Hand-over after the visit to the toy brand.

They want a mini quadcopter that flies inside a spinning ring of LEDs, so that in a dim room it looks like a glowing ball. It is for children and beginners flying indoors. They will sell it under their own name and have us make it, 100,000 a year. It is a cheap toy: where two solutions work, the cheaper one wins.

What they hold us to:
- The ball of light is at least 130 mm across. It must look closed, not flicker, so the light sweeps the whole ball at least 20 times a second.
- The craft fits a gift-box tray of 170 x 170 x 65 mm and weighs less than 100 g.
- It takes off from a bare floor and lands there, without a stand.
- It runs on one 3.7 V lithium cell, because the charger is already chosen. A charge gives about 200 seconds of hovering with the light on.
- A child changes the battery pack without tools and cannot put it in upside down. A coin or key in the same pocket must not short it.
- Children will grab the ring. A push or pull of 10 N on it breaks nothing, nor does a finger that blocks it or turns it either way.
- It survives falls from one metre and the usual collisions with furniture.
- A jammed propeller must not overheat anything. The European toy standards EN 71-1 and EN IEC 62115 apply.

Handset, charger and spares are separate jobs.

Our factory is a toy moulder with hand assembly. A mould may have one side slide at most, and the line has no wet glue and no plastic welding. Anything that needs either will be sent back.

**Design reasoning**

**1. What a glowing ball demands**

A ring that spins about its own diameter paints the whole ball every half turn. I choose 750 rpm, which is 12.5 turns or 25 sweeps a second. The load cases are hovering, spinning the ring against the air, a 10 N knock on the ring, and a hand that forces it round.

The pieces add up to 87 g by volume and density. With 3 g for leads and the boards' components I plan for 90 g all up. Four 46 mm propellers cover 0.00665 m², so hovering ideally takes 0.883^1.5 / √(2 × 1.2 × 0.00665) = 6.6 W. With small brushed motors I allow 27 W from the cell, ring included.

**2. A level axle, and a ring that lies down to land**

With an upright axle, the ring's lower pivot would always hang a ring's radius below the centre. Even a 130 mm ball would then need 65 mm under the centre and 65 mm above it, twice the tray's height. So the axle lies level, 34 mm above the feet.

The ring is 150 mm across its band. Upright, it reaches 42 mm below the feet, so it may spin only in the air and must lie flat for landing. Flat, it adds nothing to the height of 58 mm.

**3. Propellers inside the sphere**

The rotors stand 58 mm apart. Their blade tips pass the ring's screw bosses at 2.6 mm. A 55 mm propeller would reach √(68.5² + 20.8²) = 71.6 mm from the centre and hit the band, whose inner radius is 70.5 mm. A ring at the tray's limit would clear it, but air drag on the ring grows with the fourth power of its radius.

Each propeller is pressed straight onto an 8.5 x 20 mm coreless motor. I estimate 140 g of total thrust on a full cell and 115 g at 3.6 V, or 1.3 times the weight at landing.

A child who grabs the ring in flight has fingers within reach of the blades, so before release the hoop must get a guard round their tips, which the model lacks. A wall of 0.8 mm, 1 mm off the tips, would reach √(65.8² + 20.8²) = 69.0 mm from the centre. That leaves 1.5 mm to the band and 0.8 mm to the ring's screw bosses, too little for a ring that gives when it is grabbed. Smaller propellers would make room but cost thrust, and there is little to spare. The propellers' size, the bosses' place and a guard that also stops a finger hooked over the band have to be worked out together.

**4. Turning the ring**

At 750 rpm the rim moves at 5.9 m/s. Drag on the 4.5 mm band is 8/3 × ½ × 1.2 × 1.2 × 0.0045 × 5.9² × 0.075² = 1.7 mN·m, before webs and friction. An N20 motor stalls at about 1.4 mN·m, so direct drive fails.

Two gear stages, 12:36 and 12:44, give 11:1. The ring then has 4 mN·m rated and 15 stalled, and idles at 12,000 / 11 = 1,090 rpm. The rated reaction needs only 0.004 / 0.058 = 0.07 N more from one pair of rotors and as much less from the other.

**5. Parking without a brake**

Holding the ring flat with the motor would need current and constant control. Instead the output gear carries two pins 90 degrees apart. Running forward, they lift a sprung pawl. In reverse, one pin lands on the pawl and the ring stands flat or upright. An endless potentiometer on the axle tells the processor which pin comes next.

The pawl rests on a rubber block. At an estimated 70 mN·m, about 1 N at the rim, the block gives way and the pin slips past, so that a forced ring should break nothing.

**6. An axle that is also the cable**

A cell in the ring would add weight where it must be spun, and a second thing to charge. I use two brass sleeves, 5 mm across, on an insulating core. They end 27.4 mm apart; one is plus and the other minus. Two bronze brushes feed them, and a clip in each clamp takes the current to the LED strip.

The sleeves run in acetal collars about 50 mm apart. A 10 N push square to the axle, where it meets the rim, loads the near collar with 10 × 100 / 50 = 20 N and the far one with 10 N. If the ring shared none of the bending, the core's 4 mm D-shaft would see 10 × 38 = 380 N·mm, or 76 MPa over 5.0 mm³. That calls for glass-filled nylon. After 0.4 mm of bending the axle rests on saddles or on the gear retainer.

The core is two like halves pressed into the output gear, so that the potentiometer can be threaded on.

**7. The ring**

Carrier and cover are milky polypropylene, so the light comes through the walls. They close round a strip of 36 LEDs with six looped latches and four screws. Honeycomb webs brace the clamps at little weight.

**8. Frame, shell and hoop**

One frame makes arms, motor pods, legs and battery bay. It is polypropylene with 0.85 mm walls, light and tough in a crash. The ABS shell closes the upper half of the axle's bearings, so its four catches are square and cannot ride off under a knock. The hoop is nylon; it ties the pods together, and its four caps hold the motors down.

**9. A pack for small hands**

The cell is a 450 mAh pouch in a cassette that slides in from the rear. A square catch holds it until a thumb lifts the tongue. Each pole lies 1.5 mm back in its own notch. A rib on the lid runs in a step of the bay's roof and meets the floor's edge if the pack is turned over.

With every driver at its limit the current is 4 × 3.2 + 0.2 + 0.3 = 13.3 A. The cell gives 30 × 0.45 = 13.5 A. A blocked ring motor draws 0.65 A instead of 0.2 and would take the sum to 13.75 A, just over that. So the processor switches the ring motor off once the potentiometer has shown the driven ring standing still for 0.2 s, which leaves 4 × 3.2 + 0.3 = 13.1 A. Those 0.2 s are to be tested.

**10. Boards and leads**

The main board lies above the gears, with its sockets underneath. Rotor leads run in the hollow arms between lugs. The processor reads each rotor's current and cuts all four when one is blocked.

**Making**
- Plastic pieces: injection moulded, with draft on deep walls. Only the frame needs a slide, for the bay; the looped latches form in straight-pull tools.
- Brushes and battery contacts: stamped and plated.
- Sleeves: drawn tube, sawn and nickel plated.
- Buffer and cell pad: die cut.
- Pawl spring: coiled from stainless wire.
- Boards: FR4, etched and soldered.
- Bought: motors, cell, LED strip, headlamp, potentiometer, switch, connectors, fuse clips, pins and 23 screws.

**Assembly**
1. Screw bay contacts and brushes, with leads already soldered, into the frame. Push in the rotor motors.
2. Lay in idler, ring motor, spring, buffer and pawl.
3. Build the axle aside and lower it in. Add headlamp and gear retainer.
4. Screw on the main board and plug in the leads.
5. Snap on the shell with its button, then the hoop.
6. Bring the carrier up from below. Add strip, clips, cover and clamp caps.
7. Press on the propellers and slide in the cassette.

For service, pull the propellers off and prise out the shell's tabs; the board is then open.

**Check against the brief**
- Ball of 130 mm: met, 150 mm.
- 20 sweeps a second: 25 at 3.7 V. Not shown at the 3.1 V before landing, where the rated 4 mN·m leaves 914 × (1 − 4 / 12.6) = 620 rpm, or 21; to be tested with real friction, and regeared if too slow.
- Closed ball: not shown. The 36 LEDs stand 12.6 mm apart and may paint stripes; a lit sample must settle their number.
- Tray: met, 151.7 x 151.7 x 58 mm over the latches.
- Under 100 g: not shown. The estimate of 90 g leaves out the blades' guard, which must stay below 10 g; to be weighed with it. Thrust at landing is only 1.3 times the weight, and the guard will take some of that.
- Bare floor: met with the ring parked flat. The pawl stops it in reverse only; forward, just the drive's friction holds it, which is to be tested. If the cell dies in flight, the craft comes down on its ring. So the processor parks the ring and lands by itself when the cell's resting voltage is down to 3.6 V, while the thrust is still 1.3 times the weight. In hover, about 7.3 A through an estimated 0.07 ohm takes off 0.5 V, so the board then reads about 3.1 V. This landing is to be tested.
- 200 seconds on 3.7 V: 27 W × 200 s = 1.5 Wh, 90% of the cell's 1.67 Wh. That isn't enough to call it met, as landing at 3.6 V leaves an estimated 5% unused and the 27 W is an allowance without the guard; to be tested with it. If the charge runs out sooner, the pack needs a larger cell.
- Pack: tool-free change met, at an estimated 7 N on the thumb rib. Upside-down guard met: with the pack lifted by its play, the rib still meets 0.8 mm of the floor's edge. Coin met: the 10 mm land between the notches keeps it off the second pole. Key missed: a 19 mm key ring, 16 mm inside, slips over that land and joins both poles, so the tray's notches need a floor, to be tested with such rings.
- 10 N on the ring: to be tested, but first to be calculated. The 0.4 mm fillet raises the 76 MPa in the core's D-shaft about 1.7 times, to 130 MPa, more than moist glass-filled nylon bears. What ring and saddles take off has to be worked out, and the core strengthened if that is too little; sleeves, shell catches, clamps and screws share the load path.
- Blocked or forced ring: slip load and the stalled motor's heat to be tested.
- EN 71-1: missed as long as fingers on the ring can reach the blades.
- Falls, jammed propeller, the rest of EN 71-1 and EN IEC 62115: to be tested once the hoop has its guard.
- One slide, no wet glue, no welding: met.
- Cost: not costed; to be priced before release.
- Known wear: the pawl lifts 25 times a second, 5,000 times a flight. Pawl and potentiometer track will wear; their life is to be tested.

design.py (build123d, millimetres) builds the pieces and their assembly, and ends with product, the parts list, where each made piece names the folder of its shop programs. Its other words: bodies: what moves as one, the first standing still; joins: how the copies of a body hold; joints: a tree, each at 0 in the pose drawn; after: joints that move first; holds_by: the pair that keeps a setting, or hand, or load; flexible: thin and springy; stops: copies that meet at the end of a range; couples: gears, screws, belts and cables; followers: pushed along until they touch; springs: their two ends; cables: drawn only; order: each copy with the way it comes from, and how far; show: about six seconds of the product at work; comes_out: pulls right out; bends: pressed aside as the other moves; limbs: a latch, tab or flap that bends as part of its piece; yearly: how many are made in a year; spec: the ratings, loads, sizes and flows of such a product; turn: leaves its place by turning; drives: what moves each axis; balances: it walks, flies, swims or balances. Part 1 of 2:

FILE: design.py
"""FX-41 toy quadcopter inside a spinning LED ring.

The ring's axle lies along x, the headlamp looks toward +y, the battery slides in from -y.
Transmitter, charger, spare cassette and spare propellers are accessories and no part of the aircraft.
"""
from functools import cache
from math import acos, atan2, cos, degrees, hypot, pi, radians, sin, sqrt, tan

from build123d import *


# ---------------------------------------------------------------- sizes
draft = 0.6
lean = tan(radians(draft))
wall, shell_wall = 0.85, 1  # frame and cassette in PP, which is light and takes a crash; shell, button and retainer in ABS
axle_z = 34  # ring axle, headlamp, and the seam between frame and shell
rotor_pitch = 58
arm_r = rotor_pitch / sqrt(2)
arm_angles = (-45, 45, 135, 225)  # rear right, front right, front left, rear left

# Octagonal body, by half its width across the flats
body_r, belt_z = 25.6, 23.8
floor_r, floor_z = 19.4, 17.4
shoulder_z, crown_r, crown_z = 43, 19.5, 50.5
bezel_r, bezel_end, lamp_bezel_r = 5, 27.4, 4.2
groove_from, groove_to = 25.5, 26.6  # in the bezels, for the flanges of collars and lamp
tab_offset, tab_w, tab_window, tab_tip_z, tab_catch_z = 7.9, 5.2, 3, 27.5, 29.3
barb_w, barb_grip, barb_slope = 2.6, 0.4, 0.25  # on the hoop, a sloping catch takes up the mouldings' tolerance
shell_catch_play = 0.15  # the shell closes the axle's bearings, so its catches are square: a knock on the ring cannot lift it off
button_d, button_flange_d, button_proud, button_travel, button_play = 7, 9, 0.3, 0.25, 0.35

# Arms, pods and legs
arm_w, arm_dip_r, arm_dip_z, arm_top_z, arm_knee_r, arm_lug_r = 4.4, 28, 33.2, 39, 31.5, 28.5
pod_z, pod_r, pod_part_z, pod_top_z, spigot_r, spigot_h = 26.3, 5.7, 41.4, 43.9, 5.22, 2.9
pod_slot_w, pod_slot_top, pod_slot_angles, pod_slit_w = 1.7, 39, (-90, -54, -18, 18, 54, 90), 1.6
leg_r, foot_r, foot_round = 3.6, 3.2, 1.8
gusset_r, gusset_z, gusset_t = 33.3, 14, 1.4
motor_d, motor_len, motor_z, motor_boss_d, shaft_d, shaft_out = 8.5, 20, 29.7, 3, 1, 6.5  # 8520 coreless motor
motor_seat_d, motor_ledge_r, motor_end_play = 8.56, 3.4, 0.25
rib_w, rib_h, rib_crush = 0.6, 2.8, 0.04  # crush ribs in pod and cap hold the can at both ends

# Hoop with its four motor caps
hoop_r, hoop_t, hoop_z, hoop_h = 47.4, 1.1, 44, 3.6
cap_r, cap_wall, cap_top_z = 6.1, 0.8, 50.8
vent_count, vent_w, vent_z, vent_r = 10, 1.5, 48.2, 4.2
cap_tab_w, cap_window, cap_tab_z, cap_catch_z = 5.8, 3.2, 39, 41

# Propellers
hub_d, hub_z, hub_h, blade_z, blade_pitch, blade_steepest = 4.4, 51.8, 6.2, 2.7, 26, 36
blade_rows = ((1.5, 2.6, 1.2), (3.5, 3.2, 1.05), (6, 5, 0.95), (9, 7.1, 0.9), (12, 8.5, 0.85), (15, 9, 0.85),
              (18, 8.3, 0.8), (20.3, 6.7, 0.8), (21.9, 4.6, 0.75), (22.7, 2.6, 0.7), (23, 1, 0.6))  # radius, width, thickness
blade_edge, blade_camber = 0.5, 0.05
root_rib_rows = ((1.5, 1.6), (7, 0.35))  # on each blade: radius, height over the mean line
propeller_angles = (18, 97, 102, 26)

# Battery bay and cassette
bay_w, bay_z, bay_rear, bay_front, bay_round = 30.4, 2.3, -20.6, 22.2, 2.2
mouth_w, mouth_z, mouth_h, bay_end, mouth_chamfer = 28.2, 3.2, 13.4, 21.2, 0.3
bay_slot_w, bay_slot_top, bay_slot_pitch, bay_slot_in = 3.8, 14.9, 7.6, 10
nose_slot_w, contact_x = 4.3, 7.5
notch_w, notch_deep, catch_y, catch_w, catch_len = 19.5, 4, -13.3, 8.4, 2.6
tray_w, tray_z, tray_top, tray_nose, tray_round = 27.1, 3.75, 15.2, 20, 2.2
recess_w, recess_deep = 5, 1.5  # each pole lies this far back in its own notch, so that no coin or pin reaches both
grip_w, grip_z, grip_front, grip_rear = 29.8, 2.5, -20.55, -25.2
vent_slot, vent_slot_x, vent_slot_ys = (9, 4.2), 6.3, (12.4, 4.4, -3.6)
pad_x, pad_w, pad_len, pad_ramp, pad_play = 10.2, 1.6, 1.5, 12, 0.15  # ramped pads fill the bay's drafted mouth
key_x, key_w, key_h, key_len, key_groove_x = 12.1, 1, 1.9, 11, 10.4  # a rib on the lid runs in a step of the bay's roof; upside down it meets the floor's edge
tongue_w, tongue_root, tongue_tip, tongue_window = 9, -24.2, -11.2, 3.2  # its slits run on through thumb rib and grip, so that it springs
tongue_back, thumb_z = 0.5, 2
latch_grip, latch_play, latch_swing = 0.8, 0.1, 6  # the catch is square and holds until about 7 N on the thumb rib lift it
key_groove_z = tray_top + wall + key_h + 0.65
cell_size, cell_front, cell_z, cell_play = (20, 37, 8), 15.4, 5.95, 0.4  # an 802035 pouch and its protection board
cradle_ys, cradle_top = (8.4, 0.4, -6.9), cell_z + 3.5
foam_size = (14, 16, 1.7)  # squeezed to 1.25; it lets the cell be 0.2 thicker and swell by 0.7 more
lid_screws, lid_boss_d, lid_lip_h = ((0, 18.1), (8, -23.4), (-8, -23.4)), 2.8, 1

# Light ring, in its own frame: origin in the middle of the axle
ring_r, ring_in_r, ring_h, ring_wall, ring_floor = 75, 70.5, 10, 0.75, 1
ring_taper_out, ring_taper_in = 1, 0.5
ring_boss_r, ring_boss_angles = 69, (35, 145, 215, 325)
latch_w, latch_window, latch_catch_z, latch_tip_z = 5.8, 3, 2.3, 4.2
comb_side, comb_wall, comb_h, comb_at, comb_turn = 5.1, 0.75, 2.5, (62, 16.7), -9
clamp_x, clamp_w, clamp_gap, clamp_screw, clamp_pad_x = 54, 15, 0.3, (60.5, 5), 58.7
clamp_slot_xs, clamp_slot_y, clamp_cross_x = (63.6, 66.1, 68.6), 5.3, 57.3
screw_seat_z, ring_lead_y, ring_lead_way = 2.1, 4.7, (2.4, 2.6, 4.4)
strip_r, strip_t, strip_w, strip_leds = 71.55, 0.3, 5, 36

# Axle: the core is moulded in two like halves that plug into the output gear, so that the potentiometer can go on
core_end, core_rib, core_key, core_fillet = 70, 1.1, 3.2, 0.4
stub_d, stub_flat, stub_grip = 3.96, 1.48, 0.03  # a D-shaft for the 4 mm hole of an SV01 angle sensor
sleeve_d, sleeve_wall, sleeve_x, sleeve_len, sleeve_grip = 5, 0.15, 13.7, 52, 0.05
sleeve_end = sleeve_x + sleeve_len
core_lands = ((24.4, 1.2), (53.8, 1.2), (59.9, 1.2), (sleeve_end - 1.2, 1.2))  # x and width: they back the sleeve under collar, clamp and clip
core_bead = (sleeve_end + 1.3, 1.6)  # x and width: it lies between the clamp's key ribs, so that a squeezed ring cannot spread off the axle
thrust_d, thrust_t, thrust_play, knock_play = 7.4, 0.8, 0.2, 0.4  # a knock bends the axle by knock_play, onto the saddles or the retainer
sleeve_clip_x, sleeve_clip_w, sleeve_clip_t = 62.5, 3, 0.25
collar_d, collar_flange_d, collar_len, collar_play = 6.8, 8.2, 3, 0.2

# Ring drive: 12 to 36 and 12 to 44, so 11:1
module, pinion_teeth, idler_teeth, output_teeth, shift, backlash = 0.4, 12, 36, 44, 0.25, 0.06
mesh_in = 0.05  # the bearings' play opens each mesh under load, so the centres stand this much closer
ring_motor_at, ring_motor_x = (14.7, 33), -1.8
ring_motor_d, ring_motor_flats, ring_motor_len, ring_shaft_out = 12, 10, 15, 3  # N20 can
output_x, output_w, output_turn, gear_room = -1.9, 2.2, 3.7, 1
output_hub_d, output_hub_end, output_web = 6.6, 8.8, 1
output_face = output_x + output_w
idler_x, idler_w, idler_len, pinion_w = -4.5, 1.8, 5.6, 2.3
stop_pin_r, stop_pin_d, stop_pin_len, stop_web = 5.2, 2.8, 4.4, 1.4
pin_d, idler_pin_x, idler_pin_len, pawl_pin_len = 1.5, -5.7, 8, 6
pawl_x, pawl_y, pawl_w, pawl_t, pawl_len, pawl_tail, pawl_lift = 3, -16, 3, 2.2, 11.6, 4.5, 34
pawl_z = axle_z - stop_pin_d / 2 - pawl_t / 2
# The pawl lies on a block of 70 Shore A rubber, which cushions parking and gives way to a hand or a crash: at about 0.07 N m,
# 1 N on the rim, the pawl sinks 16 degrees and the stop pin slips past it
buffer_size, buffer_y, buffer_well, buffer_grip, pawl_sink = (4, 5, 6), -10.1, 2, 0.1, 18
buffer_z = pawl_z - pawl_t / 2 - buffer_size[2]
spring_d, spring_wire, spring_len, spring_free = 3, 0.2, 8, 9.8
spring_z = pawl_z - pawl_t / 2 - spring_len
retainer_z, retainer_t, retainer_w = ring_motor_at[1] + ring_motor_d / 2 + 0.05, 1.3, 3.6
bridge_x = pawl_x + 5.5
retainer_screws = ((bridge_x, pawl_y), (2 * pawl_x - bridge_x, pawl_y), (bridge_x, 6.5), (-3.4, 19.9))

# Electrics
board_r, board_z, board_t = 20, 45.4, 0.8
board_screws = ((16, 9), (-16, 9), (-16, -9), (16, -9))
switch_w, switch_h = 5.2, 1.5
sensor_x, sensor_t, sensor_w, sensor_low, sensor_high, sensor_neck, sensor_hole = -9.2, 1, 15, -13, 9.5, 11.8, 6.5
sensor_shoulder, sensor_play, sensor_float = 4.8, 0.15, 1  # the board rides on the axle and floats further than that can bend; its slot only keeps it from turning
sensor_lead_pitch, sensor_lead_h = 2, 7.4
pot_size, pot_rotor_d, pot_hole_d, pot_flat = (11, 12, 2.1), 6, 4, 1.5  # the 4 mm D-hole of an SV01 angle sensor
brush_x, brush_y, brush_w, brush_t, brush_tail, brush_foot, brush_leaf, brush_rise, brush_bend_r = 20.5, -8, 3, 0.1, 4, 2.2, 8.5, 15, 0.4
brush_peg, peg_d = 2.6, 1
contact_w, contact_t, contact_bend_r, contact_z, contact_screw_y = 4, 0.4, 1.2, 21.8, 16.6
contact_tail, contact_leg, contact_tip, contact_bends = 5.8, 12.2, 1.4, (-95, 30)
contact_eye, contact_eye_d, contact_seat = 4.3, 1.3, 2.5  # behind the screw: the lead's eye, and the rib that the tail bears on
clip_w, clip_t, clip_bend_r, clip_eye, clip_eye_d = 4.6, 0.3, 0.3, 1.4, 1.5
clip_legs = (3, wall - 2 * clip_bend_r, 8)
clip_wall = tray_nose - recess_deep - clip_t
lamp_d, lamp_flange_d, lamp_flat = 4.8, 5.8, 2.45
socket_deep, socket_pin_back, plug_out, plug_grip = 5.5, 1.05, 1.2, 0.03
socket_kinds = {"two": (2, 1.25, 4.25, 0.5, 3.5, 19), "three": (3, 1.25, 5.5, 0.5, 3.5, 19), "rotor": (2, 1.25, 5.4, 0, 4.2, 19),
                "battery": (2, 3.5, 7.6, 1.4, 4, 18.2)}  # poles, pitch, width, hole (0: on the surface), height, radius of the mouth
sockets = {"J1": ("battery", 90, 0), "J2": ("rotor", -45, 0), "J3": ("rotor", 45, 0), "J4": ("rotor", 135, 0), "J5": ("rotor", 225, 0),
           "J6": ("two", 0, 0), "J7": ("two", 270, 0), "J8": ("two", 90, -6.4), "J9": ("three", 180, 0)}  # kind, facing, offset along its edge
screw_d, pilot_d, clear_d, post_d, short_screw, long_screw, sunk_head_d = 1.4, 1.1, 1.6, 3, 4, 5, 2.8


def mesh_distance(a, b):
    return module * (a + b) / 2 - mesh_in


def idler_centre():
    """The idler lies under the line from the axle to the ring motor, in mesh with both."""
    dy, dz = ring_motor_at[0], ring_motor_at[1] - axle_z
    span, near, far = hypot(dy, dz), mesh_distance(output_teeth, pinion_teeth), mesh_distance(idler_teeth, pinion_teeth)
    angle = atan2(dz, dy) - acos((near ** 2 + span ** 2 - far ** 2) / (2 * near * span))
    return near * cos(angle), axle_z + near * sin(angle)


idler_at = idler_centre()
brush_z = axle_z - brush_t - brush_bend_r + (brush_bend_r - sleeve_d / 2) / cos(radians(brush_rise)) + (brush_y + brush_foot) * tan(radians(brush_rise))
contact_over = radians(-contact_bends[0] - 90)
contact_foot = (tray_nose - recess_deep - contact_screw_y + contact_leg * sin(contact_over)
                + contact_bend_r + contact_t - (2 * contact_bend_r + contact_t) * cos(contact_over))


# ---------------------------------------------------------------- sketches that several pieces share
def radial(angle, aside=0):
    """An upright plane through the z axis, or moved aside from it, for (radius, z) points."""
    return Plane.XZ.rotated((0, 0, angle)).offset(-aside)


def facing(angle, radius=0):
    """An upright plane that looks outward at that angle."""
    return Plane.YZ.rotated((0, 0, angle)).offset(radius)


def outline(points, plane=Plane.XZ, rounds=()):
    """A polygon; rounds gives (corner, radius) pairs."""
    with BuildSketch(plane) as sketch:
        with BuildLine():
            Polyline(*points, close=True)
        make_face()
        for corner, radius in rounds:
            fillet(sketch.vertices().sort_by_distance((*points[corner], 0))[0], radius)
    return sketch.sketch


def oblong(x0, x1, y0, y1, z, radius=0):
    return outline([(x0, y0), (x1, y0), (x1, y1), (x0, y1)], Plane.XY.offset(z), [(k, radius) for k in range(4) if radius])


def octagon(apothem, z):
    with BuildSketch(Plane.XY.offset(z)) as sketch:
        RegularPolygon(apothem, 8, major_radius=False, rotation=22.5)
    return sketch.sketch


def discs(places, d, plane):
    with BuildSketch(plane) as sketch:
        with Locations(*places):
            Circle(d / 2)
    return sketch.sketch


def arch(width, start, end, plane, at=0):
    """A drafted slot that is open at start and round at end."""
    way, r = (1 if end > start else -1), width / 2
    mouth = r + abs(end - start) * lean
    with BuildSketch(plane) as sketch:
        with BuildLine():
            Polyline((at - r, end - way * r), (at - mouth, start), (at + mouth, start), (at + r, end - way * r))
            ThreePointArc((at + r, end - way * r), (at, end), (at - r, end - way * r))
        make_face()
    return sketch.sketch


def loop(width, window, root, seam, catch, tip, radius, plane):
    """The U of a looped latch: two legs from the root, widest at the seam, and a bar between catch and tip."""
    w, v = width / 2, window / 2
    right = [(w - abs(tip - seam) * lean, tip), (w, seam), (w - abs(root - seam) * lean, root), (v + abs(root - catch) * lean, root), (v, catch)]
    return outline([*right, *[(-x, z) for x, z in reversed(right)]], plane, [(0, radius), (9, radius)])


def segment(chord, rise, y, z):
    """A circle's segment that bulges toward +y."""
    with BuildSketch(Plane.XY.offset(z)) as sketch:
        with BuildLine():
            ThreePointArc((-chord / 2, y), (0, y + rise), (chord / 2, y))
            Polyline((chord / 2, y), (chord / 2, y - 1), (-chord / 2, y - 1), (-chord / 2, y))
        make_face()
    return sketch.sketch


def crush_rib(root_z, way, back_r, angle):
    """Stands up (1) or hangs down (-1) beside a rotor motor's can, with a lead-in at its free end."""
    crest, tip = motor_d / 2 - rib_crush, root_z + way * rib_h
    return outline([(crest, root_z - way * 0.1), (back_r, root_z - way * 0.1), (back_r, tip), (crest + 0.25, tip), (crest, tip - way * 0.6)], radial(angle))


def polar(radius, angle):
    return radius * cos(angle), radius * sin(angle)


def teeth(count, shifted, x):
    """A 20 degree involute wheel across the x axis, with a tooth toward +y."""
    pressure, pitch_r = radians(20), module * count / 2
    base_r, tip_r, root_r = pitch_r * cos(pressure), pitch_r + module * (1 + shifted), pitch_r - module * (1.3 - shifted)
    involute = lambda r: tan(acos(min(base_r / r, 1))) - acos(min(base_r / r, 1))
    half = lambda r: (module * (pi / 2 + 2 * shifted * tan(pressure)) - backlash) / (2 * pitch_r) + involute(pitch_r) - involute(r)
    low_r = max(base_r, root_r)
    radii, step = (low_r, (low_r + tip_r) / 2, tip_r), 2 * pi / count
    with BuildSketch(Plane.YZ.offset(x)) as sketch:
        with BuildLine():
            for mid in (k * step for k in range(count)):
                for side in (-1, 1):
                    ThreePointArc(*(polar(r, mid + side * half(r)) for r in radii))
                    if low_r > root_r:
                        Line(polar(root_r, mid + side * half(low_r)), polar(low_r, mid + side * half(low_r)))
                Line(polar(tip_r, mid - half(tip_r)), polar(tip_r, mid + half(tip_r)))
                Line(polar(root_r, mid + half(low_r)), polar(root_r, mid + step - half(low_r)))
        make_face()
    return sketch.sketch


def bent_strip(start, legs, bends, t, radius):
    """The edge of a strip in the XZ plane: it starts at x = start with its underside on z = 0; positive bends fold up."""
    at, heading = Vector(start, t / 2), 0
    left = lambda a: Vector(-sin(radians(a)), cos(radians(a)))
    with BuildSketch(Plane.XZ) as sketch:
        with BuildLine():
            Line(at - left(0) * t / 2, at + left(0) * t / 2)
            for leg, bend in zip(legs, (*bends, 0)):
                end = at + left(heading - 90) * leg
                for side in (-t / 2, t / 2):
                    Line(at + left(heading) * side, end + left(heading) * side)
                at = end
                if bend:
                    r = (radius + t / 2) * (1 if bend > 0 else -1)
                    centre = at + left(heading) * r
                    for side in (-t / 2, t / 2):
                        ThreePointArc(*(centre + left(heading + bend * f) * (side - r) for f in (0, 0.5, 1)))
                    heading += bend
                    at = centre - left(heading) * r
            Line(at - left(heading) * t / 2, at + left(heading) * t / 2)
        make_face()
    return sketch.sketch


def turned(*angles):
    return Locations(*(Rot(0, 0, a) for a in angles))


def about_x(points):
    """A turned shape from (x, radius) points."""
    with BuildPart() as part:
        revolve(outline(points, Plane.XY), Axis.X)
    return part.part


# ---------------------------------------------------------------- frame
@cache
def tub(inset):
    with BuildPart() as part:
        loft([octagon(floor_r - 0.4 * inset, floor_z + inset), octagon(body_r - inset - (axle_z - belt_z) * lean, belt_z + 0.4 * inset),
              octagon(body_r - inset, axle_z)], ruled=True)
    return part.part


@cache
def bay_block(inset, bottom):
    rear, front = bay_w / 2 - inset, bay_w / 2 - inset - (bay_front - bay_rear) * lean
    plan = [(-rear, bay_rear + inset), (rear, bay_rear + inset), (front, bay_front - inset), (-front, bay_front - inset)]
    with BuildPart() as part:
        extrude(outline(plan, Plane.XY.offset(belt_z + inset), [(2, bay_round - inset), (3, bay_round - inset)]), belt_z + inset - bottom, dir=(0, 0, -1), taper=draft)
        if not inset:
            fillet(part.faces().sort_by(Axis.Z)[0].edges().sort_by(Axis.Y)[1:], 1.9)
    return part.part


@cache
def bay_room():
    """Where the cassette slides in."""
    w, top, start = mouth_w / 2, mouth_z + mouth_h, Plane.XZ.offset(-bay_rear + 0.5)
    mouth, flare = (outline([(-w - c, mouth_z - c), (w + c, mouth_z - c), (w + c, top + c), (-w - c, top + c)], start, [(0, 1.6 + c), (1, 1.6 + c)]) for c in (0, 0.5 + mouth_chamfer))
    groove = outline([(key_groove_x, top - 2), (w, top - 2), (w, key_groove_z), (key_groove_x, key_groove_z)], start)
    with BuildPart() as part:
        extrude(mouth, bay_end - bay_rear + 0.5, dir=(0, 1, 0), taper=draft)
        chamfer(part.faces().sort_by(Axis.Y)[-1].edges(), 0.7)
        extrude(flare, 0.5 + 2 * mouth_chamfer, dir=(0, 1, 0), taper=45)
        extrude(groove, tray_nose - bay_rear + 0.7, dir=(0, 1, 0), taper=draft)
    return part.part


def arm_top():
    """The arm's upper edge, from the body to the pod, as (radius, z)."""
    return (body_r - 0.5, arm_dip_z + 0.6), (arm_dip_r, arm_dip_z), (arm_r - pod_r + 0.7, arm_top_z)


@cache
def arm():
    """Arm, pod and leg, along +x."""
    rim_r = pod_r + (pod_part_z - pod_z) * lean
    start, dip, end = arm_top()
    back = motor_d / 2 - 0.4
    with BuildPart() as slot:
        extrude(arch(pod_slot_w, pod_z - 0.2, pod_slot_top, Plane.YZ), pod_r + 1, dir=(1, 0, 0))
        extrude(outline([(back, pod_z - 1), (pod_r + 1, pod_z - 1), (pod_r + 1, pod_slot_top + 1), (back + (pod_slot_top - pod_z + 2) * lean, pod_slot_top + 1)]),
                pod_slot_w, both=True, mode=Mode.INTERSECT)
    with BuildPart() as pod:
        revolve(outline([(0, 0), (foot_r, 0), (leg_r, pod_z), (pod_r, pod_z), (rim_r, pod_part_z), (rim_r - 0.05, pod_top_z), (spigot_r + 0.05, pod_top_z),
                         (spigot_r, pod_top_z + spigot_h - 0.3), (spigot_r - 0.2, pod_top_z + spigot_h), (0, pod_top_z + spigot_h)], rounds=[(1, foot_round)]), Axis.Z)
        with turned(*pod_slot_angles):
            add(slot.part, mode=Mode.SUBTRACT)
        barb = [(rim_r - 0.5, cap_catch_z + 0.03), (cap_r, cap_catch_z + 0.03), (cap_r + barb_grip, cap_catch_z + barb_slope), (cap_r + barb_grip, pod_part_z + 0.2), (rim_r - 0.5, pod_top_z - 0.2)]
        for angle in (-90, 90):
            extrude(outline(barb, radial(angle)), barb_w / 2, both=True)
    with BuildPart() as part:
        extrude(oblong(body_r - 2, arm_r - 4, -arm_w / 2, arm_w / 2, arm_top_z), arm_top_z - belt_z + 1, dir=(0, 0, -1), taper=draft)
        with BuildSketch(Plane.XZ):
            with BuildLine():
                ThreePointArc(start, dip, end)
                Polyline(end, (end[0], pod_z), (arm_knee_r, pod_z), (start[0], belt_z + 0.1), start)
            make_face()
        extrude(amount=arm_w, both=True, mode=Mode.INTERSECT)
        loft([oblong(gusset_r, arm_r - 2.8, -gusset_t / 2, gusset_t / 2, pod_z + 0.1),
              oblong(arm_r - 3.1, arm_r - 2.6, -gusset_t / 2 + 0.2, gusset_t / 2 - 0.2, gusset_z)], ruled=True)
        with Locations((arm_r, 0, 0)):
            add(pod.part)
    return part.part


@cache
def arm_room():
    """The motor's bore, the hollow of the leg, and the channel that takes the leads into the body."""
    top, inner = pod_top_z + spigot_h, arm_w / 2 - wall
    seat_r, bore_r = motor_seat_d / 2, motor_seat_d / 2 + (top - motor_z) * lean
    with BuildPart() as bore:
        revolve(outline([(0, wall), (foot_r - wall, wall), (leg_r - wall, pod_z + wall), (motor_ledge_r - 0.1, pod_z + wall), (motor_ledge_r, motor_z), (seat_r, motor_z),
                         (bore_r, top - 0.3), (bore_r + 0.15, top), (0, top)], rounds=[(1, foot_round - wall)]), Axis.Z)
        for angle in (0, 120, 240):
            extrude(crush_rib(motor_z, 1, seat_r + 0.4, angle), rib_w / 2, both=True, mode=Mode.SUBTRACT)
    with BuildPart() as part:
        extrude(oblong(body_r - 3, arm_r - pod_r - 0.2, -inner, inner, arm_top_z), arm_top_z - belt_z, dir=(0, 0, -1), taper=draft)
        with BuildSketch(Plane.XY.offset(belt_z)):
            with Locations((arm_lug_r, inner), (arm_lug_r + 3.4, -inner)):
                Rectangle(2.2, 1.7)  # lugs that keep the leads in the channel
        extrude(amount=arm_top_z - belt_z, taper=draft, mode=Mode.SUBTRACT)
        extrude(outline([(body_r - 4, belt_z - 1), (arm_r, belt_z - 1), (arm_r, pod_z + wall), (arm_knee_r - 0.2, pod_z + wall), (body_r - 4, belt_z - 0.4)]),
                arm_w, both=True, mode=Mode.SUBTRACT)
        half = pod_slit_w / 2 + (top - pod_z) * lean
        extrude(oblong(arm_r - pod_r - 1, arm_r - 2, -half, half, top), top - pod_z - wall, dir=(0, 0, -1), taper=draft)
        with Locations((arm_r, 0, 0)):
            add(bore.part)
    return part.part


@cache
def seats():
    """The grooved seats of both collars and of the headlamp, half in the frame and half in the shell."""
    def seat(inner_r, groove_r, lip_r):
        return about_x([(body_r - 2, 0), (body_r - 2, inner_r), (groove_from, inner_r), (groove_from, groove_r), (groove_to, groove_r),
                        (groove_to, lip_r), (bezel_end + 1, lip_r), (bezel_end + 1, 0)]).moved(Pos(0, 0, axle_z))
    with BuildPart() as part:
        with turned(0, 180):
            add(seat(collar_d / 2 + 0.02, collar_flange_d / 2 + 0.05, sleeve_d / 2 + 0.4))
        with turned(90):
            add(seat(2, lamp_flange_d / 2 + 0.05, lamp_d / 2 + 0.03))
        extrude(oblong(-lamp_d, lamp_d, body_r - 2, bezel_end, axle_z - lamp_flat - 0.03), 1, dir=(0, 0, -1), mode=Mode.SUBTRACT)  # keys the lamp's flat
    return part.part


@cache
def bezels(side):
    """The bosses round those seats, above (1) or below (-1) the seam."""
    def boss(r):
        return about_x([(body_r - 0.6, 0), (body_r - 0.6, r), (bezel_end - 0.5, r), (bezel_end, r - 0.5), (bezel_end, 0)]).moved(Pos(0, 0, axle_z))
    with BuildPart() as part:
        with turned(0, 180):
            add(boss(bezel_r))
        with turned(90):
            add(boss(lamp_bezel_r))
        split(bisect_by=Plane.XY.offset(axle_z), keep=Keep.TOP if side > 0 else Keep.BOTTOM)
    return part.part


@cache
def fittings():
    """Posts, cradles and cheeks that stand on the frame's floor."""
    root, (iy, iz), (my, mz) = floor_z - 0.4, idler_at, ring_motor_at
    (bw, bl, _), stop = buffer_size, retainer_screws[3]
    ribs = [  # x from, x to, y from, y to, top
        *[(*sorted((s * (sleeve_x + thrust_play), s * (sleeve_x + 1.5))), -4, 4, axle_z) for s in (-1, 1)],  # thrust saddles
        *[(*sorted((s * (sleeve_x + 1), s * body_r)), -0.35, 0.35, brush_z - 0.3) for s in (-1, 1)],  # carry a knock on the ring from there to the side walls
        *[(x, x + wall, my - 5.9, my + 5.9, mz) for x in (output_face + gear_room, 11)],  # motor cradle
        (stop[0], ring_motor_x - 0.05, my + 2.9, stop[1], mz - 2.6),  # motor's front stop
        (ring_motor_x + ring_motor_len + 0.1, ring_motor_x + ring_motor_len + 1, my - 1.8, my + 1.8, mz - 4.5),  # motor's rear stop
        (idler_pin_x - 0.9, idler_x - 0.25, iy - 1.7, iy + 1.7, iz + 2.2),  # idler cheeks
        (idler_x + idler_len + 0.2, idler_pin_x + idler_pin_len + 0.9, iy - 1.7, iy + 1.7, iz + 2.2),
        *[(*sorted((pawl_x + s * (pawl_w / 2 + 0.2), pawl_x + s * (pawl_pin_len / 2 + 0.9))), pawl_y - 1.7, pawl_y + 1.7, pawl_z + 2.2) for s in (-1, 1)],  # pawl cheeks
        *[(*sorted((pawl_x + s * pawl_pin_len / 2, pawl_x + s * (bridge_x - pawl_x))), pawl_y - 0.9, pawl_y + 0.9, pawl_z + 2.2) for s in (-1, 1)],  # tie them to the retainer's posts
        (pawl_x - bw / 2 - 0.7, pawl_x + bw / 2 + 0.7, buffer_y - bl / 2 - 0.7, buffer_y + bl / 2 + 0.7, buffer_z + buffer_well),  # the buffer's well
        (pawl_x - 0.35, pawl_x + 0.35, -body_r, buffer_y - bl / 2, spring_z - 0.5),  # ties that well to the rear wall
        *[(sensor_x - sensor_t - 1.1, sensor_x + 1.1, *sorted((s * (sensor_w / 2 - 1.2), s * (sensor_w / 2 + 1.15))), axle_z - 8.5) for s in (-1, 1)],  # sensor board's guides
        *[(s * brush_x - 1.5, s * brush_x + 1.5, brush_y - brush_peg - 0.9, brush_y + 1.5, brush_z) for s in (-1, 1)],  # brush posts
        *[(s * contact_x - 1.4, s * contact_x + 1.4, contact_screw_y - contact_seat - 0.4, contact_screw_y - contact_seat + 0.5, contact_z) for s in (-1, 1)],  # seats of the contacts' tails
        *[(s * contact_x - 0.6, s * contact_x + 0.6, contact_screw_y - contact_seat, contact_screw_y, contact_z) for s in (-1, 1)],
        (key_groove_x - 0.7, bay_w / 2, bay_rear, bay_front, key_groove_z + 0.7)]  # roof of the key's groove
    posts = [*[(at, post_d, board_z) for at in board_screws], *[(at, post_d, retainer_z) for at in retainer_screws],
             *[((s * contact_x, contact_screw_y), post_d, contact_z) for s in (-1, 1)], ((pawl_x, pawl_y - pawl_tail), spring_d + 0.4, spring_z)]
    pilots = [*[(at, board_z) for at in board_screws], *[(at, retainer_z) for at in retainer_screws],
              *[((s * brush_x, brush_y), brush_z) for s in (-1, 1)], *[((s * contact_x, contact_screw_y), contact_z) for s in (-1, 1)]]
    with BuildPart() as inside:
        add(tub(wall / 2))
        add(bay_block(wall / 2, root))
        extrude(octagon(body_r - wall, axle_z), board_z - axle_z)
    with BuildPart() as part:
        for x0, x1, y0, y1, top in ribs:
            grow = (top - root) * lean
            extrude(oblong(x0 - grow, x1 + grow, y0 - grow, y1 + grow, root), top - root, dir=(0, 0, 1), taper=draft)
        for at, d, top in posts:
            extrude(discs([at], d + 2 * (top - root) * lean, Plane.XY.offset(root)), top - root, taper=draft)
        extrude(discs([(s * brush_x, brush_y - brush_peg) for s in (-1, 1)], peg_d, Plane.XY.offset(brush_z)), 0.6)
        extrude(discs([(pawl_x, pawl_y - pawl_tail)], spring_d - 0.8, Plane.XY.offset(spring_z)), 2, taper=5)
        add(inside.part, mode=Mode.INTERSECT)
        for at, top in pilots:
            extrude(discs([at], pilot_d + 0.04, Plane.XY.offset(top)), short_screw + 0.3, dir=(0, 0, -1), taper=draft, mode=Mode.SUBTRACT)
        extrude(arch(sleeve_d + 2 * knock_play, axle_z + 1, axle_z - sleeve_d / 2 - knock_play, Plane.YZ), sleeve_x + 2, both=True, mode=Mode.SUBTRACT)
        extrude(arch(pin_d + 0.02, iz + 3, iz - pin_d / 2 - 0.01, Plane.YZ.offset(idler_pin_x - 0.1), iy), idler_pin_len + 0.2, dir=(1, 0, 0), mode=Mode.SUBTRACT)
        extrude(arch(pin_d + 0.02, pawl_z + 3, pawl_z - pin_d / 2 - 0.01, Plane.YZ.offset(pawl_x), pawl_y), pawl_pin_len / 2 + 0.1, both=True, mode=Mode.SUBTRACT)
        extrude(oblong(sensor_x - sensor_t - 0.2, sensor_x + 0.2, -sensor_w / 2 - sensor_play, sensor_w / 2 + sensor_play, axle_z + sensor_low - sensor_float), 10,
                dir=(0, 0, 1), taper=-draft, mode=Mode.SUBTRACT)
        with BuildSketch(Plane.XY.offset(buffer_z)):
            with Locations((pawl_x, buffer_y)):
                Rectangle(bw - buffer_grip, bl - buffer_grip)
        extrude(amount=buffer_well + 1, mode=Mode.SUBTRACT)
        chamfer(part.faces().filter_by_position(Axis.Z, buffer_z + buffer_well - 0.01, buffer_z + buffer_well + 0.01).sort_by_distance((pawl_x, buffer_y, buffer_z))[0].inner_wires()[0].edges(), 0.3)
        with BuildSketch(Plane.XY.offset(buffer_z)):  # cored out under the buffer, which stands on the cross that is left
            with Locations((pawl_x, buffer_y)), GridLocations((bw + 0.6) / 2, (bl + 0.6) / 2, 2, 2):
                Rectangle((bw - 1) / 2, (bl - 1) / 2)
        extrude(amount=floor_z - buffer_z, taper=draft, mode=Mode.SUBTRACT)
        with Locations((ring_motor_x, my, mz)):
            add(ring_motor_can(0.04), mode=Mode.SUBTRACT)
    return part.part


@cache
def frame_room():
    """All that is hollow from above."""
    with BuildPart() as part:
        add(tub(wall))
        add(bay_block(wall, floor_z))
        with turned(*arm_angles):
            add(arm_room())
        add(seats())
        for side in (-1, 1):  # the battery contacts hang through the bay's roof
            extrude(oblong(side * contact_x - contact_w / 2 - 0.15, side * contact_x + contact_w / 2 + 0.15, tray_nose - recess_deep - 0.2, tray_nose + 0.6, floor_z + 0.5),
                    2.6, dir=(0, 0, -1))
        for x0, x1, y0, y1 in ((-6.8, 9.4, -5.4, 4), (-12.5, -5.5, -17, -10.3)):  # lightening windows
            extrude(oblong(x0, x1, y0, y1, floor_z + 0.5, 1.5), 2, dir=(0, 0, -1))
    return part.part


def shell_barb():
    tip, catch = body_r + barb_grip + 0.05, tab_catch_z + shell_catch_play
    return [(body_r - 0.5, catch), (tip, catch), (tip, tab_catch_z + 0.6), (body_r - 0.5, tab_catch_z + 3.4)]


@cache
def make_frame():
    slot_ys = [(k - 1.5) * bay_slot_pitch for k in range(4)]
    with BuildPart() as part:
        add(tub(0))
        add(bay_block(0, bay_z))
        add(bezels(-1))
        with turned(*arm_angles):
            add(arm())
        for angle in (0, 90, 180, 270):
            extrude(outline(shell_barb(), radial(angle, tab_offset)), barb_w / 2, both=True)
        add(frame_room(), mode=Mode.SUBTRACT)
        add(fittings())
        add(bay_room(), mode=Mode.SUBTRACT)
        # cooling slots up the bay's sides and front
        for side in (-1, 1):
            for y in slot_ys:
                extrude(arch(bay_slot_w, bay_z - 1, bay_slot_top, Plane.YZ.offset(side * bay_slot_in), y), 6, dir=(side, 0, 0), mode=Mode.SUBTRACT)
        extrude(discs([(side * bay_slot_in, y) for side in (-1, 1) for y in slot_ys], bay_slot_w + 0.2, Plane.XY.offset(bay_z - 1)), 3, mode=Mode.SUBTRACT)
        for x in (-contact_x, 0, contact_x):
            extrude(arch(nose_slot_w, bay_z - 1, bay_slot_top, Plane.XZ.offset(-bay_end + 2), x), 4, dir=(0, 1, 0), mode=Mode.SUBTRACT)
        # thumb notch and catch slot in the bay's floor
        extrude(segment(notch_w, notch_deep, bay_rear, bay_z - 1), 3, dir=(0, 0, 1), mode=Mode.SUBTRACT)
        extrude(oblong(-catch_w / 2, catch_w / 2, catch_y, catch_y + catch_len, bay_z - 1, 0.8), 3, dir=(0, 0, 1), mode=Mode.SUBTRACT)
    return part.part


# ---------------------------------------------------------------- shell, button, hoop
@cache
def dome(inset):
    with BuildPart() as part:
        loft([octagon(body_r - inset, axle_z), octagon(body_r - inset - (shoulder_z - axle_z) * lean, shoulder_z - 0.35 * inset),
              octagon(crown_r - 0.48 * inset, crown_z - inset)], ruled=True)
    return part.part


@cache
def make_top_shell():
    inner, outer = body_r + 0.02, body_r + 0.15 + shell_wall
    with BuildPart() as tab:
        extrude(outline([(inner + 0.07, tab_tip_z + 0.5), (inner + 0.35, tab_tip_z), (outer - 0.07, tab_tip_z), (outer, axle_z), (outer - 0.02, axle_z + 1), (body_r - 0.4, axle_z + 3.2),
                         (body_r - 0.4, axle_z), (inner, axle_z)], Plane.XZ), tab_w, both=True)
        extrude(loop(tab_w, tab_window, axle_z + 4, axle_z, tab_catch_z, tab_tip_z, 1, Plane.YZ), 2 * body_r, dir=(1, 0, 0), mode=Mode.INTERSECT)
    with BuildPart() as part:
        add(dome(0))
        add(bezels(1))
        with turned(0, 90, 180, 270):
            with Locations((0, tab_offset, 0)):
                add(tab.part)
        add(dome(shell_wall), mode=Mode.SUBTRACT)
        add(seats(), mode=Mode.SUBTRACT)
        extrude(discs([(0, 0)], button_d + 0.3, Plane.XY.offset(crown_z)), -2, mode=Mode.SUBTRACT)
    return part.part


@cache
def make_button():
    """Origin at the foot of its stem, on the switch."""
    flange_top = crown_z - shell_wall - button_play - board_z - board_t - switch_h
    top, r = flange_top + button_play + shell_wall + button_proud, button_d / 2
    with BuildPart() as part:
        revolve(outline([(0, 0), (0.9, 0), (0.95, top - shell_wall), (r - shell_wall, top - shell_wall), (r - shell_wall, flange_top - shell_wall), (button_flange_d / 2, flange_top - shell_wall),
                         (button_flange_d / 2, flange_top), (r, flange_top), (r, top), (0, top)], rounds=[(8, 0.3)]), Axis.Z)
    return part.part


@cache
def cap_room():
    top = motor_z + motor_len + motor_end_play
    with BuildPart() as part:
        revolve(outline([(0, hoop_z), (cap_r - cap_wall + 0.03, hoop_z), (cap_r - cap_wall + 0.03 - (top - hoop_z) * lean, top), (0, top)]), Axis.Z)
    return part.part


@cache
def make_hoop():
    outer = cap_r + cap_wall + 0.1
    with BuildPart() as tab:
        revolve(outline([(cap_r + 0.08, cap_tab_z + 0.5), (cap_r + 0.35, cap_tab_z), (outer - 0.06, cap_tab_z), (outer, hoop_z), (outer - 0.02, hoop_z + 0.9),
                         (cap_r - 0.4, hoop_z + 2.6), (cap_r - 0.4, hoop_z), (cap_r + 0.03, hoop_z)]), Axis.Z)
        extrude(loop(cap_tab_w, cap_window, hoop_z + 3, hoop_z, cap_catch_z, cap_tab_z, 1, Plane.YZ), 2 * cap_r, dir=(1, 0, 0), mode=Mode.INTERSECT)
    with BuildPart() as cap:
        revolve(outline([(motor_boss_d / 2 + 0.08, hoop_z), (cap_r, hoop_z), (cap_r - (cap_top_z - hoop_z) * lean, cap_top_z), (motor_boss_d / 2 + 0.08, cap_top_z)],
                        rounds=[(2, 0.5)]), Axis.Z)
        for k in range(vent_count):
            side = facing((k + 0.5) * 360 / vent_count, vent_r)
            extrude(arch(vent_w, cap_top_z + 1, vent_z, side), 3, dir=side.z_dir, mode=Mode.SUBTRACT)
        with turned(-90, 90):
            add(tab.part)
        extrude(oblong(3.6, hoop_r - arm_r - 0.7, -4.2, 4.2, hoop_z), hoop_h - 0.7, dir=(0, 0, 1), taper=draft)  # web to the hoop
        add(cap_room(), mode=Mode.SUBTRACT)
        for k in range(0, vent_count, 2):
            extrude(crush_rib(motor_z + motor_len + motor_end_play, -1, cap_r - cap_wall / 2, k * 360 / vent_count), rib_w / 2, both=True)
    with BuildPart() as part:
        revolve(outline([(hoop_r - hoop_t, hoop_z), (hoop_r, hoop_z), (hoop_r - hoop_h * lean, hoop_z + hoop_h), (hoop_r - hoop_t + hoop_h * lean, hoop_z + hoop_h)]), Axis.Z)
        chamfer(part.faces().sort_by(Axis.Z)[-1].edges(), 0.15)
        with PolarLocations(arm_r, 4, 45):
            add(cap.part)
    return part.part


# ---------------------------------------------------------------- rotors
def blade_line(radius, width, hand):
    """Trailing edge, middle and leading edge of a blade's mean line, as (y, z); hand 1 turns anticlockwise."""
    rise = width * min(blade_pitch / (2 * pi * radius), tan(radians(blade_steepest)))
    return (-hand * width / 2, blade_z - rise / 2), (0, blade_z + blade_camber * width), (hand * width / 2, blade_z + rise / 2)


def blade_section(radius, width, thick, hand):
    line, depths = blade_line(radius, width, hand), (blade_edge, thick, blade_edge)
    upper, lower = ([(y, z + side * depth / 2) for (y, z), depth in zip(line, depths)] for side in (1, -1))
    with BuildSketch(Plane.YZ.offset(radius)) as sketch:
        with BuildLine():
            Spline(*upper)
            Line(upper[2], lower[2])
            Spline(*lower[::-1])
            Line(lower[0], upper[0])
        make_face()
    return sketch.sketch


def root_rib_section(radius, high, hand):
    half, z = 0.3 + 0.4 * high, blade_z + 0.15
    rise = hand * half * tan(radians(blade_steepest))
    return outline([(-half, z - rise), (half, z + rise), (0.25, z + high), (-0.25, z + high)], Plane.YZ.offset(radius))


@cache
def propeller(hand):
    """Origin at the foot of the hub."""
    r, bore_h = hub_d / 2, motor_z + motor_len + shaft_out - hub_z
    with BuildPart() as blade:
        loft([blade_section(*row, hand) for row in blade_rows])
        loft([root_rib_section(*row, hand) for row in root_rib_rows], ruled=True)
    with BuildPart() as part:
        revolve(outline([(shaft_d / 2 + 0.3, 0), (r - 0.05, 0), (r, blade_z), (r - 0.05, hub_h), (0.7, hub_h), (0.6, hub_h - 0.5), (0, hub_h - 0.5),
                         (0, shaft_d / 2 + 0.3)], rounds=[(3, 0.6)]), Axis.Z)
        with BuildSketch():  # three flats crush on the shaft, and the corners between them spare the hub
            Circle(shaft_d / 2 + rib_crush)
            RegularPolygon(shaft_d / 2 - rib_crush, 3, major_radius=False, mode=Mode.INTERSECT)
        extrude(amount=bore_h, mode=Mode.SUBTRACT)
        with turned(0, 120, 240):
            add(blade.part)
    return part.part


def make_propeller_cw():
    return propeller(-1)


def make_propeller_ccw():
    return propeller(1)


@cache
def make_rotor_motor():
    with BuildPart() as part:
        revolve(outline([(0, 0), (motor_d / 2 - 0.2, 0), (motor_d / 2, 0.2), (motor_d / 2, motor_len), (motor_boss_d / 2, motor_len), (motor_boss_d / 2, motor_len + 0.8),
                         (shaft_d / 2 + 0.02, motor_len + 0.8), (shaft_d / 2 + 0.02, 2), (0, 2)], rounds=[(3, 0.5)]), Axis.Z)
    return part.part


@cache
def make_rotor_shaft():
    with BuildPart() as part:
        extrude(discs([(0, 0)], shaft_d, Plane.XY.offset(2.05)), motor_len + shaft_out - 2.05)
        chamfer(part.edges().sort_by(Axis.Z)[-1], 0.1)
    return part.part


# ---------------------------------------------------------------- light ring
@cache
def band(side, inset):
    """Half of the ring's band, above (1) or below (-1) its seam; with an inset, the channel in it."""
    h = ring_h / 2 - inset * ring_floor / ring_wall
    f = h / (ring_h / 2)
    with BuildPart() as part:
        revolve(outline([(ring_in_r + inset, 0), (ring_r - inset, 0), (ring_r - inset - ring_taper_out * f, side * h), (ring_in_r + inset + ring_taper_in * f, side * h)],
                        rounds=[(2, 0.3 if inset else 0.8)]), Axis.Z)
    return part.part


def honeycomb(clear_y):
    """The four webs that brace the clamps; they leave a lane of twice clear_y along the axle."""
    step = comb_side * sqrt(3)
    along, out = Vector(*polar(step, radians(90 + comb_turn))), Vector(*polar(step, radians(30 + comb_turn)))
    cells = [Vector(*comb_at) + along * i + out * j for i, j in ((-1, 0), (0, 0), (1, 0), (0, 1), (-1, 1))]
    with BuildSketch() as sketch:
        with Locations(*cells):
            RegularPolygon(step / 2 + comb_wall / 2, 6, major_radius=False, rotation=comb_turn)
            RegularPolygon(step / 2 - comb_wall / 2, 6, major_radius=False, rotation=comb_turn, mode=Mode.SUBTRACT)
        Circle(ring_in_r + ring_wall - 0.1, mode=Mode.INTERSECT)
        Rectangle(2 * ring_r, 2 * clear_y, mode=Mode.SUBTRACT)
        mirror(about=Plane.XZ)
        mirror(about=Plane.YZ)
    return sketch.sketch


def strip_ledges(side):
    # Ribs in the channel that keep the LED strip in the middle
    with BuildPart() as part:
        for k in range(12):
            extrude(outline([(ring_in_r + 0.7, side * (strip_w / 2 + 0.05)), (ring_r - 1, side * (strip_w / 2 + 0.05)), (ring_r - 1.3, side * (ring_h / 2 - 0.4)),
                             (ring_in_r + 0.8, side * (ring_h / 2 - 0.4))], radial(15 + 30 * k)), ring_wall / 2, both=True)
    return part.part


def latch_places():
    """Angle of each latch, and how its profile's radii map: four outside the band, two inside."""
    return [*[(a, lambda r: r) for a in (0, 90, 180, 270)], *[(a, lambda r: ring_r + ring_in_r - r) for a in (90, 270)]]


@cache
def barrel(side, inset, end):
    """Half of a clamp's barrel along +x, or with an inset its hollow."""
    with BuildPart() as part:
        with BuildSketch(Plane.YZ.offset(clamp_x - 1)):
            SlotOverall(clamp_w - 2 * inset, ring_h - 2 * inset)
        extrude(amount=end - clamp_x + 2)
        extrude(oblong(clamp_x + inset, end, -clamp_w, clamp_w, 0), ring_h, dir=(0, 0, side), taper=draft, mode=Mode.INTERSECT)
    return part.part


@cache
def clamp_ribs(side, boss_d):
    """Inside a barrel: the screw bosses with their saddle, and the two notched ribs that key the core, tied by a wall on each side of its bead."""
    (x, y), floor, stop = clamp_screw, side * ring_h / 2, sleeve_end + 0.1
    with BuildPart() as part:
        for plan in (discs([(x, y), (x, -y)], boss_d + 0.1, Plane.XY.offset(floor)), oblong(x - 0.5, x + 0.5, -y, y, floor),
                     oblong(stop, stop + 0.9, -3.2, 3.2, floor), oblong(core_end - 1.1, ring_in_r + 0.5, -3.2, 3.2, floor),
                     *[oblong(stop, core_end, *sorted((s * (3.2 - ring_wall), s * 3.2)), floor) for s in (-1, 1)]):
            extrude(plan, ring_h / 2, dir=(0, 0, -side), taper=draft)
        add(barrel(side, ring_wall / 2, ring_in_r + 0.4), mode=Mode.INTERSECT)
    return part.part


@cache
def axle_room():
    with BuildPart() as part:
        extrude(discs([(0, 0)], sleeve_d, Plane.YZ.offset(clamp_x - 1)), sleeve_end - clamp_x + 1)
        with Locations((core_end - 3, 0, 0)):
            Box(6.2, core_key + 0.02, core_key + 0.02)
    return part.part


def clamp_slots():
    with BuildSketch() as sketch:
        with Locations(*[(x, s * clamp_slot_y) for x in clamp_slot_xs for s in (-1, 1)]):
            SlotOverall(2.4, 1.2, rotation=90)
    return sketch.sketch


@cache
def make_ring_carrier():
    x, y = clamp_screw
    latch = [(ring_r - 1, -3.2), (ring_r - 0.6, -3.2), (ring_r + 0.85, -0.8), (ring_r + 0.85, 0), (ring_r + 0.8, latch_tip_z), (ring_r + 0.35, latch_tip_z),
             (ring_r + 0.08, latch_tip_z - 0.7), (ring_r + 0.03, 0), (ring_r - 0.4, 0)]
    bosses = [polar(ring_boss_r, radians(a)) for a in ring_boss_angles]
    screws = [(sx * x, sy * y) for sx in (-1, 1) for sy in (-1, 1)]
    loops = []
    for angle, radius in latch_places():
        with BuildPart() as one:
            revolve(outline([(radius(r), z) for r, z in latch], radial(angle - 5)), Axis.Z, 10)
            extrude(loop(latch_w, latch_window, -4, 0, latch_catch_z, latch_tip_z, 1.8, facing(angle)), ring_r + 2, both=True, mode=Mode.INTERSECT)
        loops.append(one.part)
    with BuildPart() as part:
        add(band(-1, 0))
        extrude(honeycomb(clamp_w / 2 - 1), comb_h, dir=(0, 0, -1))
        extrude(discs(bosses, 3.8, Plane.XY), ring_h / 2 - 0.4, dir=(0, 0, -1), taper=draft)
        add(loops)
        with turned(0, 180):
            add(barrel(-1, 0, ring_in_r + 1))
            add(barrel(-1, ring_wall, ring_in_r - 0.4), mode=Mode.SUBTRACT)
            add(clamp_ribs(-1, 3.2))
            add(axle_room(), mode=Mode.SUBTRACT)
        extrude(discs([(s * clamp_pad_x, 0) for s in (-1, 1)], 6.4, Plane.XY.offset(-ring_h / 2 + 0.5)), -0.65)
        for angle in (0, 180):
            extrude(clamp_slots().rotate(Axis.Z, angle), ring_h, dir=(0, 0, -1), mode=Mode.SUBTRACT)
        add(band(-1, ring_wall), mode=Mode.SUBTRACT)
        add(strip_ledges(-1))
        extrude(oblong(ring_in_r + 0.6, ring_r - 1.1, -0.4, 0.4, -1.3), 3, dir=(0, 0, -1))  # stands between the strip's ends
        with Locations((ring_in_r, ring_lead_y, 0), (-ring_in_r, -ring_lead_y, 0)):
            Box(*ring_lead_way, mode=Mode.SUBTRACT)  # takes the strip's lead with its solder joint
        extrude(discs(bosses + screws, pilot_d, Plane.XY), screw_seat_z - long_screw - 0.55, mode=Mode.SUBTRACT)
    return part.part


def cover_barb():
    return [(ring_r - 0.5, 0.3), (ring_r - 0.1, 0.3), (ring_r + barb_grip + 0.05, latch_catch_z - 0.6), (ring_r + barb_grip + 0.05, latch_catch_z - 0.2), (ring_r - 0.7, latch_catch_z - 0.2)]


@cache
def make_ring_cover():
    bosses = [polar(ring_boss_r, radians(a)) for a in ring_boss_angles]
    with BuildPart() as part:
        add(band(1, 0))
        extrude(honeycomb(clamp_w / 2 + 0.25), comb_h, dir=(0, 0, 1))
        extrude(discs(bosses, 4.6, Plane.XY), ring_h / 2, taper=draft)
        for angle, radius in latch_places():
            extrude(outline([(radius(r), z) for r, z in cover_barb()], radial(angle)), barb_w / 2, both=True)
        add(band(1, ring_wall), mode=Mode.SUBTRACT)
        add(strip_ledges(1))
        with Locations(*[(*at, ring_h / 2) for at in bosses]):
            CounterBoreHole(clear_d / 2, 1.45, ring_h / 2 - screw_seat_z)
    return part.part


@cache
def make_clamp_cap():
    """In the ring's frame, on the +x end of the axle."""
    x, y = clamp_screw
    with BuildPart() as part:
        add(barrel(1, 0, ring_in_r))
        add(barrel(1, ring_wall, ring_in_r - 1.2), mode=Mode.SUBTRACT)
        add(clamp_ribs(1, 4.2))
        extrude(discs([(0, 0)], 2 * ring_in_r - 0.3, Plane.XY.offset(clamp_gap)), ring_h, taper=draft, mode=Mode.INTERSECT)
        add(axle_room(), mode=Mode.SUBTRACT)
        extrude(clamp_slots(), ring_h, dir=(0, 0, 1), mode=Mode.SUBTRACT)
        with Locations((clamp_cross_x, 0, ring_h / 2)):
            Box(1.1, 4.6, 3, mode=Mode.SUBTRACT)
        with Locations((x, y, ring_h / 2), (x, -y, ring_h / 2)):
            CounterBoreHole(clear_d / 2, 1.45, ring_h / 2 - screw_seat_z)
    return part.part

@cache
def make_led_strip():
    with BuildPart() as part:
        revolve(outline([(strip_r, -strip_w / 2), (strip_r + strip_t, -strip_w / 2), (strip_r + strip_t, strip_w / 2), (strip_r, strip_w / 2)],
                        radial(0.4)), Axis.Z, 359.2)
        with PolarLocations(strip_r + strip_t + 0.35, strip_leds, 180 / strip_leds):
            Box(0.9, 2, 2)
    return part.part


# ---------------------------------------------------------------- axle
def d_shape(d, flat, x):
    with BuildSketch(Plane.YZ.offset(x)) as sketch:
        Circle(d / 2)
        with Locations((0, -flat - d / 2)):
            Rectangle(d, d, mode=Mode.SUBTRACT)
    return sketch.sketch


@cache
def make_axle_core():
    """The +x half, with its origin in the middle of the axle: D-shaft, thrust flange, a ribbed shank for the sleeve, and a square with a bead for the clamp."""
    bore_r, flange = sleeve_d / 2 - sleeve_wall, sleeve_x - thrust_t
    free_r, tight_r, seat_end = bore_r - 0.03, bore_r + sleeve_grip / 2, sleeve_x + 2.5
    with BuildPart() as part:
        extrude(d_shape(stub_d, stub_flat, output_web / 2), flange - output_web / 2, dir=(1, 0, 0))
        chamfer(part.faces().sort_by(Axis.X)[0].edges(), 0.3)
        add(about_x([(flange, 0), (flange, thrust_d / 2), (sleeve_x, thrust_d / 2), (sleeve_x, tight_r), (seat_end, tight_r), (seat_end + 0.3, free_r - 0.1), (seat_end + 0.3, 0)]))
        fillet(part.faces().filter_by_position(Axis.X, flange - 0.01, flange + 0.01)[0].inner_wires()[0].edges(), core_fillet)
        with BuildSketch(Plane.YZ.offset(seat_end)):
            Rectangle(sleeve_d, core_rib)
            Rectangle(core_rib, sleeve_d)
            Circle(free_r - 0.1, mode=Mode.INTERSECT)
        extrude(amount=sleeve_end - seat_end - 0.6)
        for x, width in (*core_lands, core_bead):
            add(about_x([(x, 0), (x, free_r), (x + width - 0.3, free_r), (x + width, free_r - 0.3), (x + width, 0)]))
        with BuildSketch(Plane.YZ.offset(sleeve_end)):
            RectangleRounded(core_key, core_key, 0.7)
        extrude(amount=core_end - sleeve_end)
        chamfer(part.faces().sort_by(Axis.X)[-1].edges(), 0.4)
    return part.part


@cache
def make_sleeve():
    with BuildPart() as part:
        with BuildSketch(Plane.YZ):
            Circle(sleeve_d / 2)
            Circle(sleeve_d / 2 - sleeve_wall, mode=Mode.SUBTRACT)
        extrude(amount=sleeve_len)
    return part.part


@cache
def make_sleeve_clip():
    """A clip for 5 mm fuses, pushed down over the sleeve; its tag points to +y."""
    r, t = sleeve_d / 2 - 0.02, sleeve_clip_t
    with BuildPart() as part:
        with BuildSketch(Plane.YZ):
            Circle(r + t)
            Rectangle(4.4, r + t, align=(Align.MIN, Align.MIN))
            with Locations((r + t, 0)):
                Rectangle(2, r, align=(Align.MIN, Align.MIN), mode=Mode.SUBTRACT)
            Circle(r, mode=Mode.SUBTRACT)
            Polygon((0, 0), (-4, -3), (4, -3), align=None, mode=Mode.SUBTRACT)
        extrude(amount=sleeve_clip_w)
    return part.part


@cache
def make_collar():
    """The axle's plain bearing. Origin on the outer face of its flange."""
    bore_r, flange_t = (sleeve_d + collar_play) / 2, groove_to - groove_from - 0.1
    with BuildPart() as part:
        add(about_x([(0, bore_r + 0.3), (0, collar_flange_d / 2), (-flange_t, collar_flange_d / 2), (-flange_t, collar_d / 2), (-collar_len, collar_d / 2),
                     (-collar_len, bore_r), (-0.3, bore_r)]))
    return part.part


# ---------------------------------------------------------------- ring drive
@cache
def make_output_gear():
    """Origin in the middle of the axle; one stop pin toward -y for flat, one toward +z for upright. A web in the hub stops both halves of the core."""
    r, end, pins = output_hub_d / 2, output_hub_end, [(-stop_pin_r, 0), (0, stop_pin_r)]
    with BuildPart() as part:
        extrude(teeth(output_teeth, -shift, output_x).rotate(Axis.X, output_turn), output_w, dir=(1, 0, 0))
        extrude(discs([(0, 0)], module * output_teeth - 3.4, Plane.YZ.offset(output_x)), 1, mode=Mode.SUBTRACT)
        add(about_x([(-end, 0), (-end, r - end * lean), (output_face - 0.5, r), (end, r - end * lean), (end, 0)]))
        extrude(discs(pins, stop_pin_d + 0.04, Plane.YZ.offset(output_face)), stop_pin_len, taper=draft)
        with BuildSketch(Plane.YZ.offset(output_face)):
            for angle in (180, 90):
                with Locations(polar(stop_pin_r - 1.2, radians(angle))):
                    Rectangle(2.4, stop_web, rotation=angle)
        extrude(amount=stop_pin_len - 0.2, taper=draft)
        for side in (-1, 1):
            extrude(d_shape(stub_d - stub_grip, stub_flat - stub_grip / 2, side * output_web / 2), end, dir=(side, 0, 0), mode=Mode.SUBTRACT)
            chamfer(part.faces().sort_by(Axis.X)[-(side > 0)].inner_wires()[0].edges(), 0.3)
    return part.part


@cache
def make_idler():
    with BuildPart() as part:
        extrude(teeth(idler_teeth, -shift, 0), idler_w, dir=(1, 0, 0))
        with BuildSketch(Plane.YZ):
            Circle(module * idler_teeth / 2 - 1.7)
            Circle(2.2, mode=Mode.SUBTRACT)
        extrude(amount=0.8, mode=Mode.SUBTRACT)
        extrude(teeth(pinion_teeth, shift, idler_w), idler_len - idler_w, dir=(1, 0, 0))
        extrude(discs([(0, 0)], pin_d + 0.1, Plane.YZ), idler_len, mode=Mode.SUBTRACT)
    return part.part


@cache
def make_pinion():
    bore_r = shaft_d / 2 - 0.01  # the shaft's straight knurl cuts into it; the knurl is not drawn
    with BuildPart() as part:
        extrude(teeth(pinion_teeth, shift, 0), pinion_w, dir=(1, 0, 0))
        add(about_x([(0, 0), (0, bore_r), (pinion_w - 0.3, bore_r), (pinion_w, shaft_d / 2 + 0.2), (pinion_w, 0)]), mode=Mode.SUBTRACT)
    return part.part


@cache
def ring_motor_can(play):
    with BuildPart() as part:
        with BuildSketch(Plane.YZ):
            Circle(ring_motor_d / 2 + play)
            Rectangle(ring_motor_flats + 2 * play, 2 * ring_motor_d, mode=Mode.INTERSECT)
        extrude(amount=ring_motor_len)
    return part.part


@cache
def make_ring_motor():
    """Origin in the middle of its front face; the shaft points to -x."""
    with BuildPart() as part:
        add(ring_motor_can(0))
        extrude(discs([(0, 0)], 4, Plane.YZ), -0.3)
        with Locations((ring_motor_len + 0.7, 0, 3.5), (ring_motor_len + 0.7, 0, -3.5)):
            Box(1.6, 1.4, 0.3)  # solder tags
        extrude(discs([(0, 0)], shaft_d + 0.04, Plane.YZ.offset(-1)), ring_motor_len - 1, mode=Mode.SUBTRACT)
    return part.part


@cache
def make_ring_motor_shaft():
    with BuildPart() as part:
        extrude(discs([(0, 0)], shaft_d, Plane.YZ.offset(-ring_shaft_out)), ring_shaft_out + ring_motor_len - 2.05)
    return part.part


@cache
def make_pawl():
    """Origin on its pivot; the arm points to +y, the tail carries the spring."""
    h = pawl_t / 2
    with BuildPart() as part:
        extrude(outline([(-pawl_tail - 1.6, -h), (pawl_len, -h), (pawl_len, h), (-pawl_tail - 1.6, h)], Plane.YZ, [(1, 0.8), (2, 0.2), (3, 0.8)]), pawl_w / 2, both=True)
        extrude(discs([(0, 0)], 3.8, Plane.YZ), pawl_w / 2, both=True)
        with Locations((0, -pawl_tail, -h - 0.5)):
            Box(1.4, 1.4, 1.4)
        extrude(discs([(0, 0)], pin_d + 0.1, Plane.YZ), pawl_w, both=True, mode=Mode.SUBTRACT)
    return part.part


@cache
def make_pawl_buffer():
    """Cut from sheet: its thickness lies along z here, and along the axle once it stands in its well."""
    thick, long, high = buffer_size
    with BuildPart() as part:
        extrude(oblong(-long / 2, long / 2, 0, high, 0, 0.5), thick, dir=(0, 0, 1))
    return part.part


@cache
def make_pawl_spring():
    with BuildPart() as part:
        with BuildSketch():
            Circle(spring_d / 2)
            Circle(spring_d / 2 - spring_wire, mode=Mode.SUBTRACT)
        extrude(amount=spring_len)
    return part.part
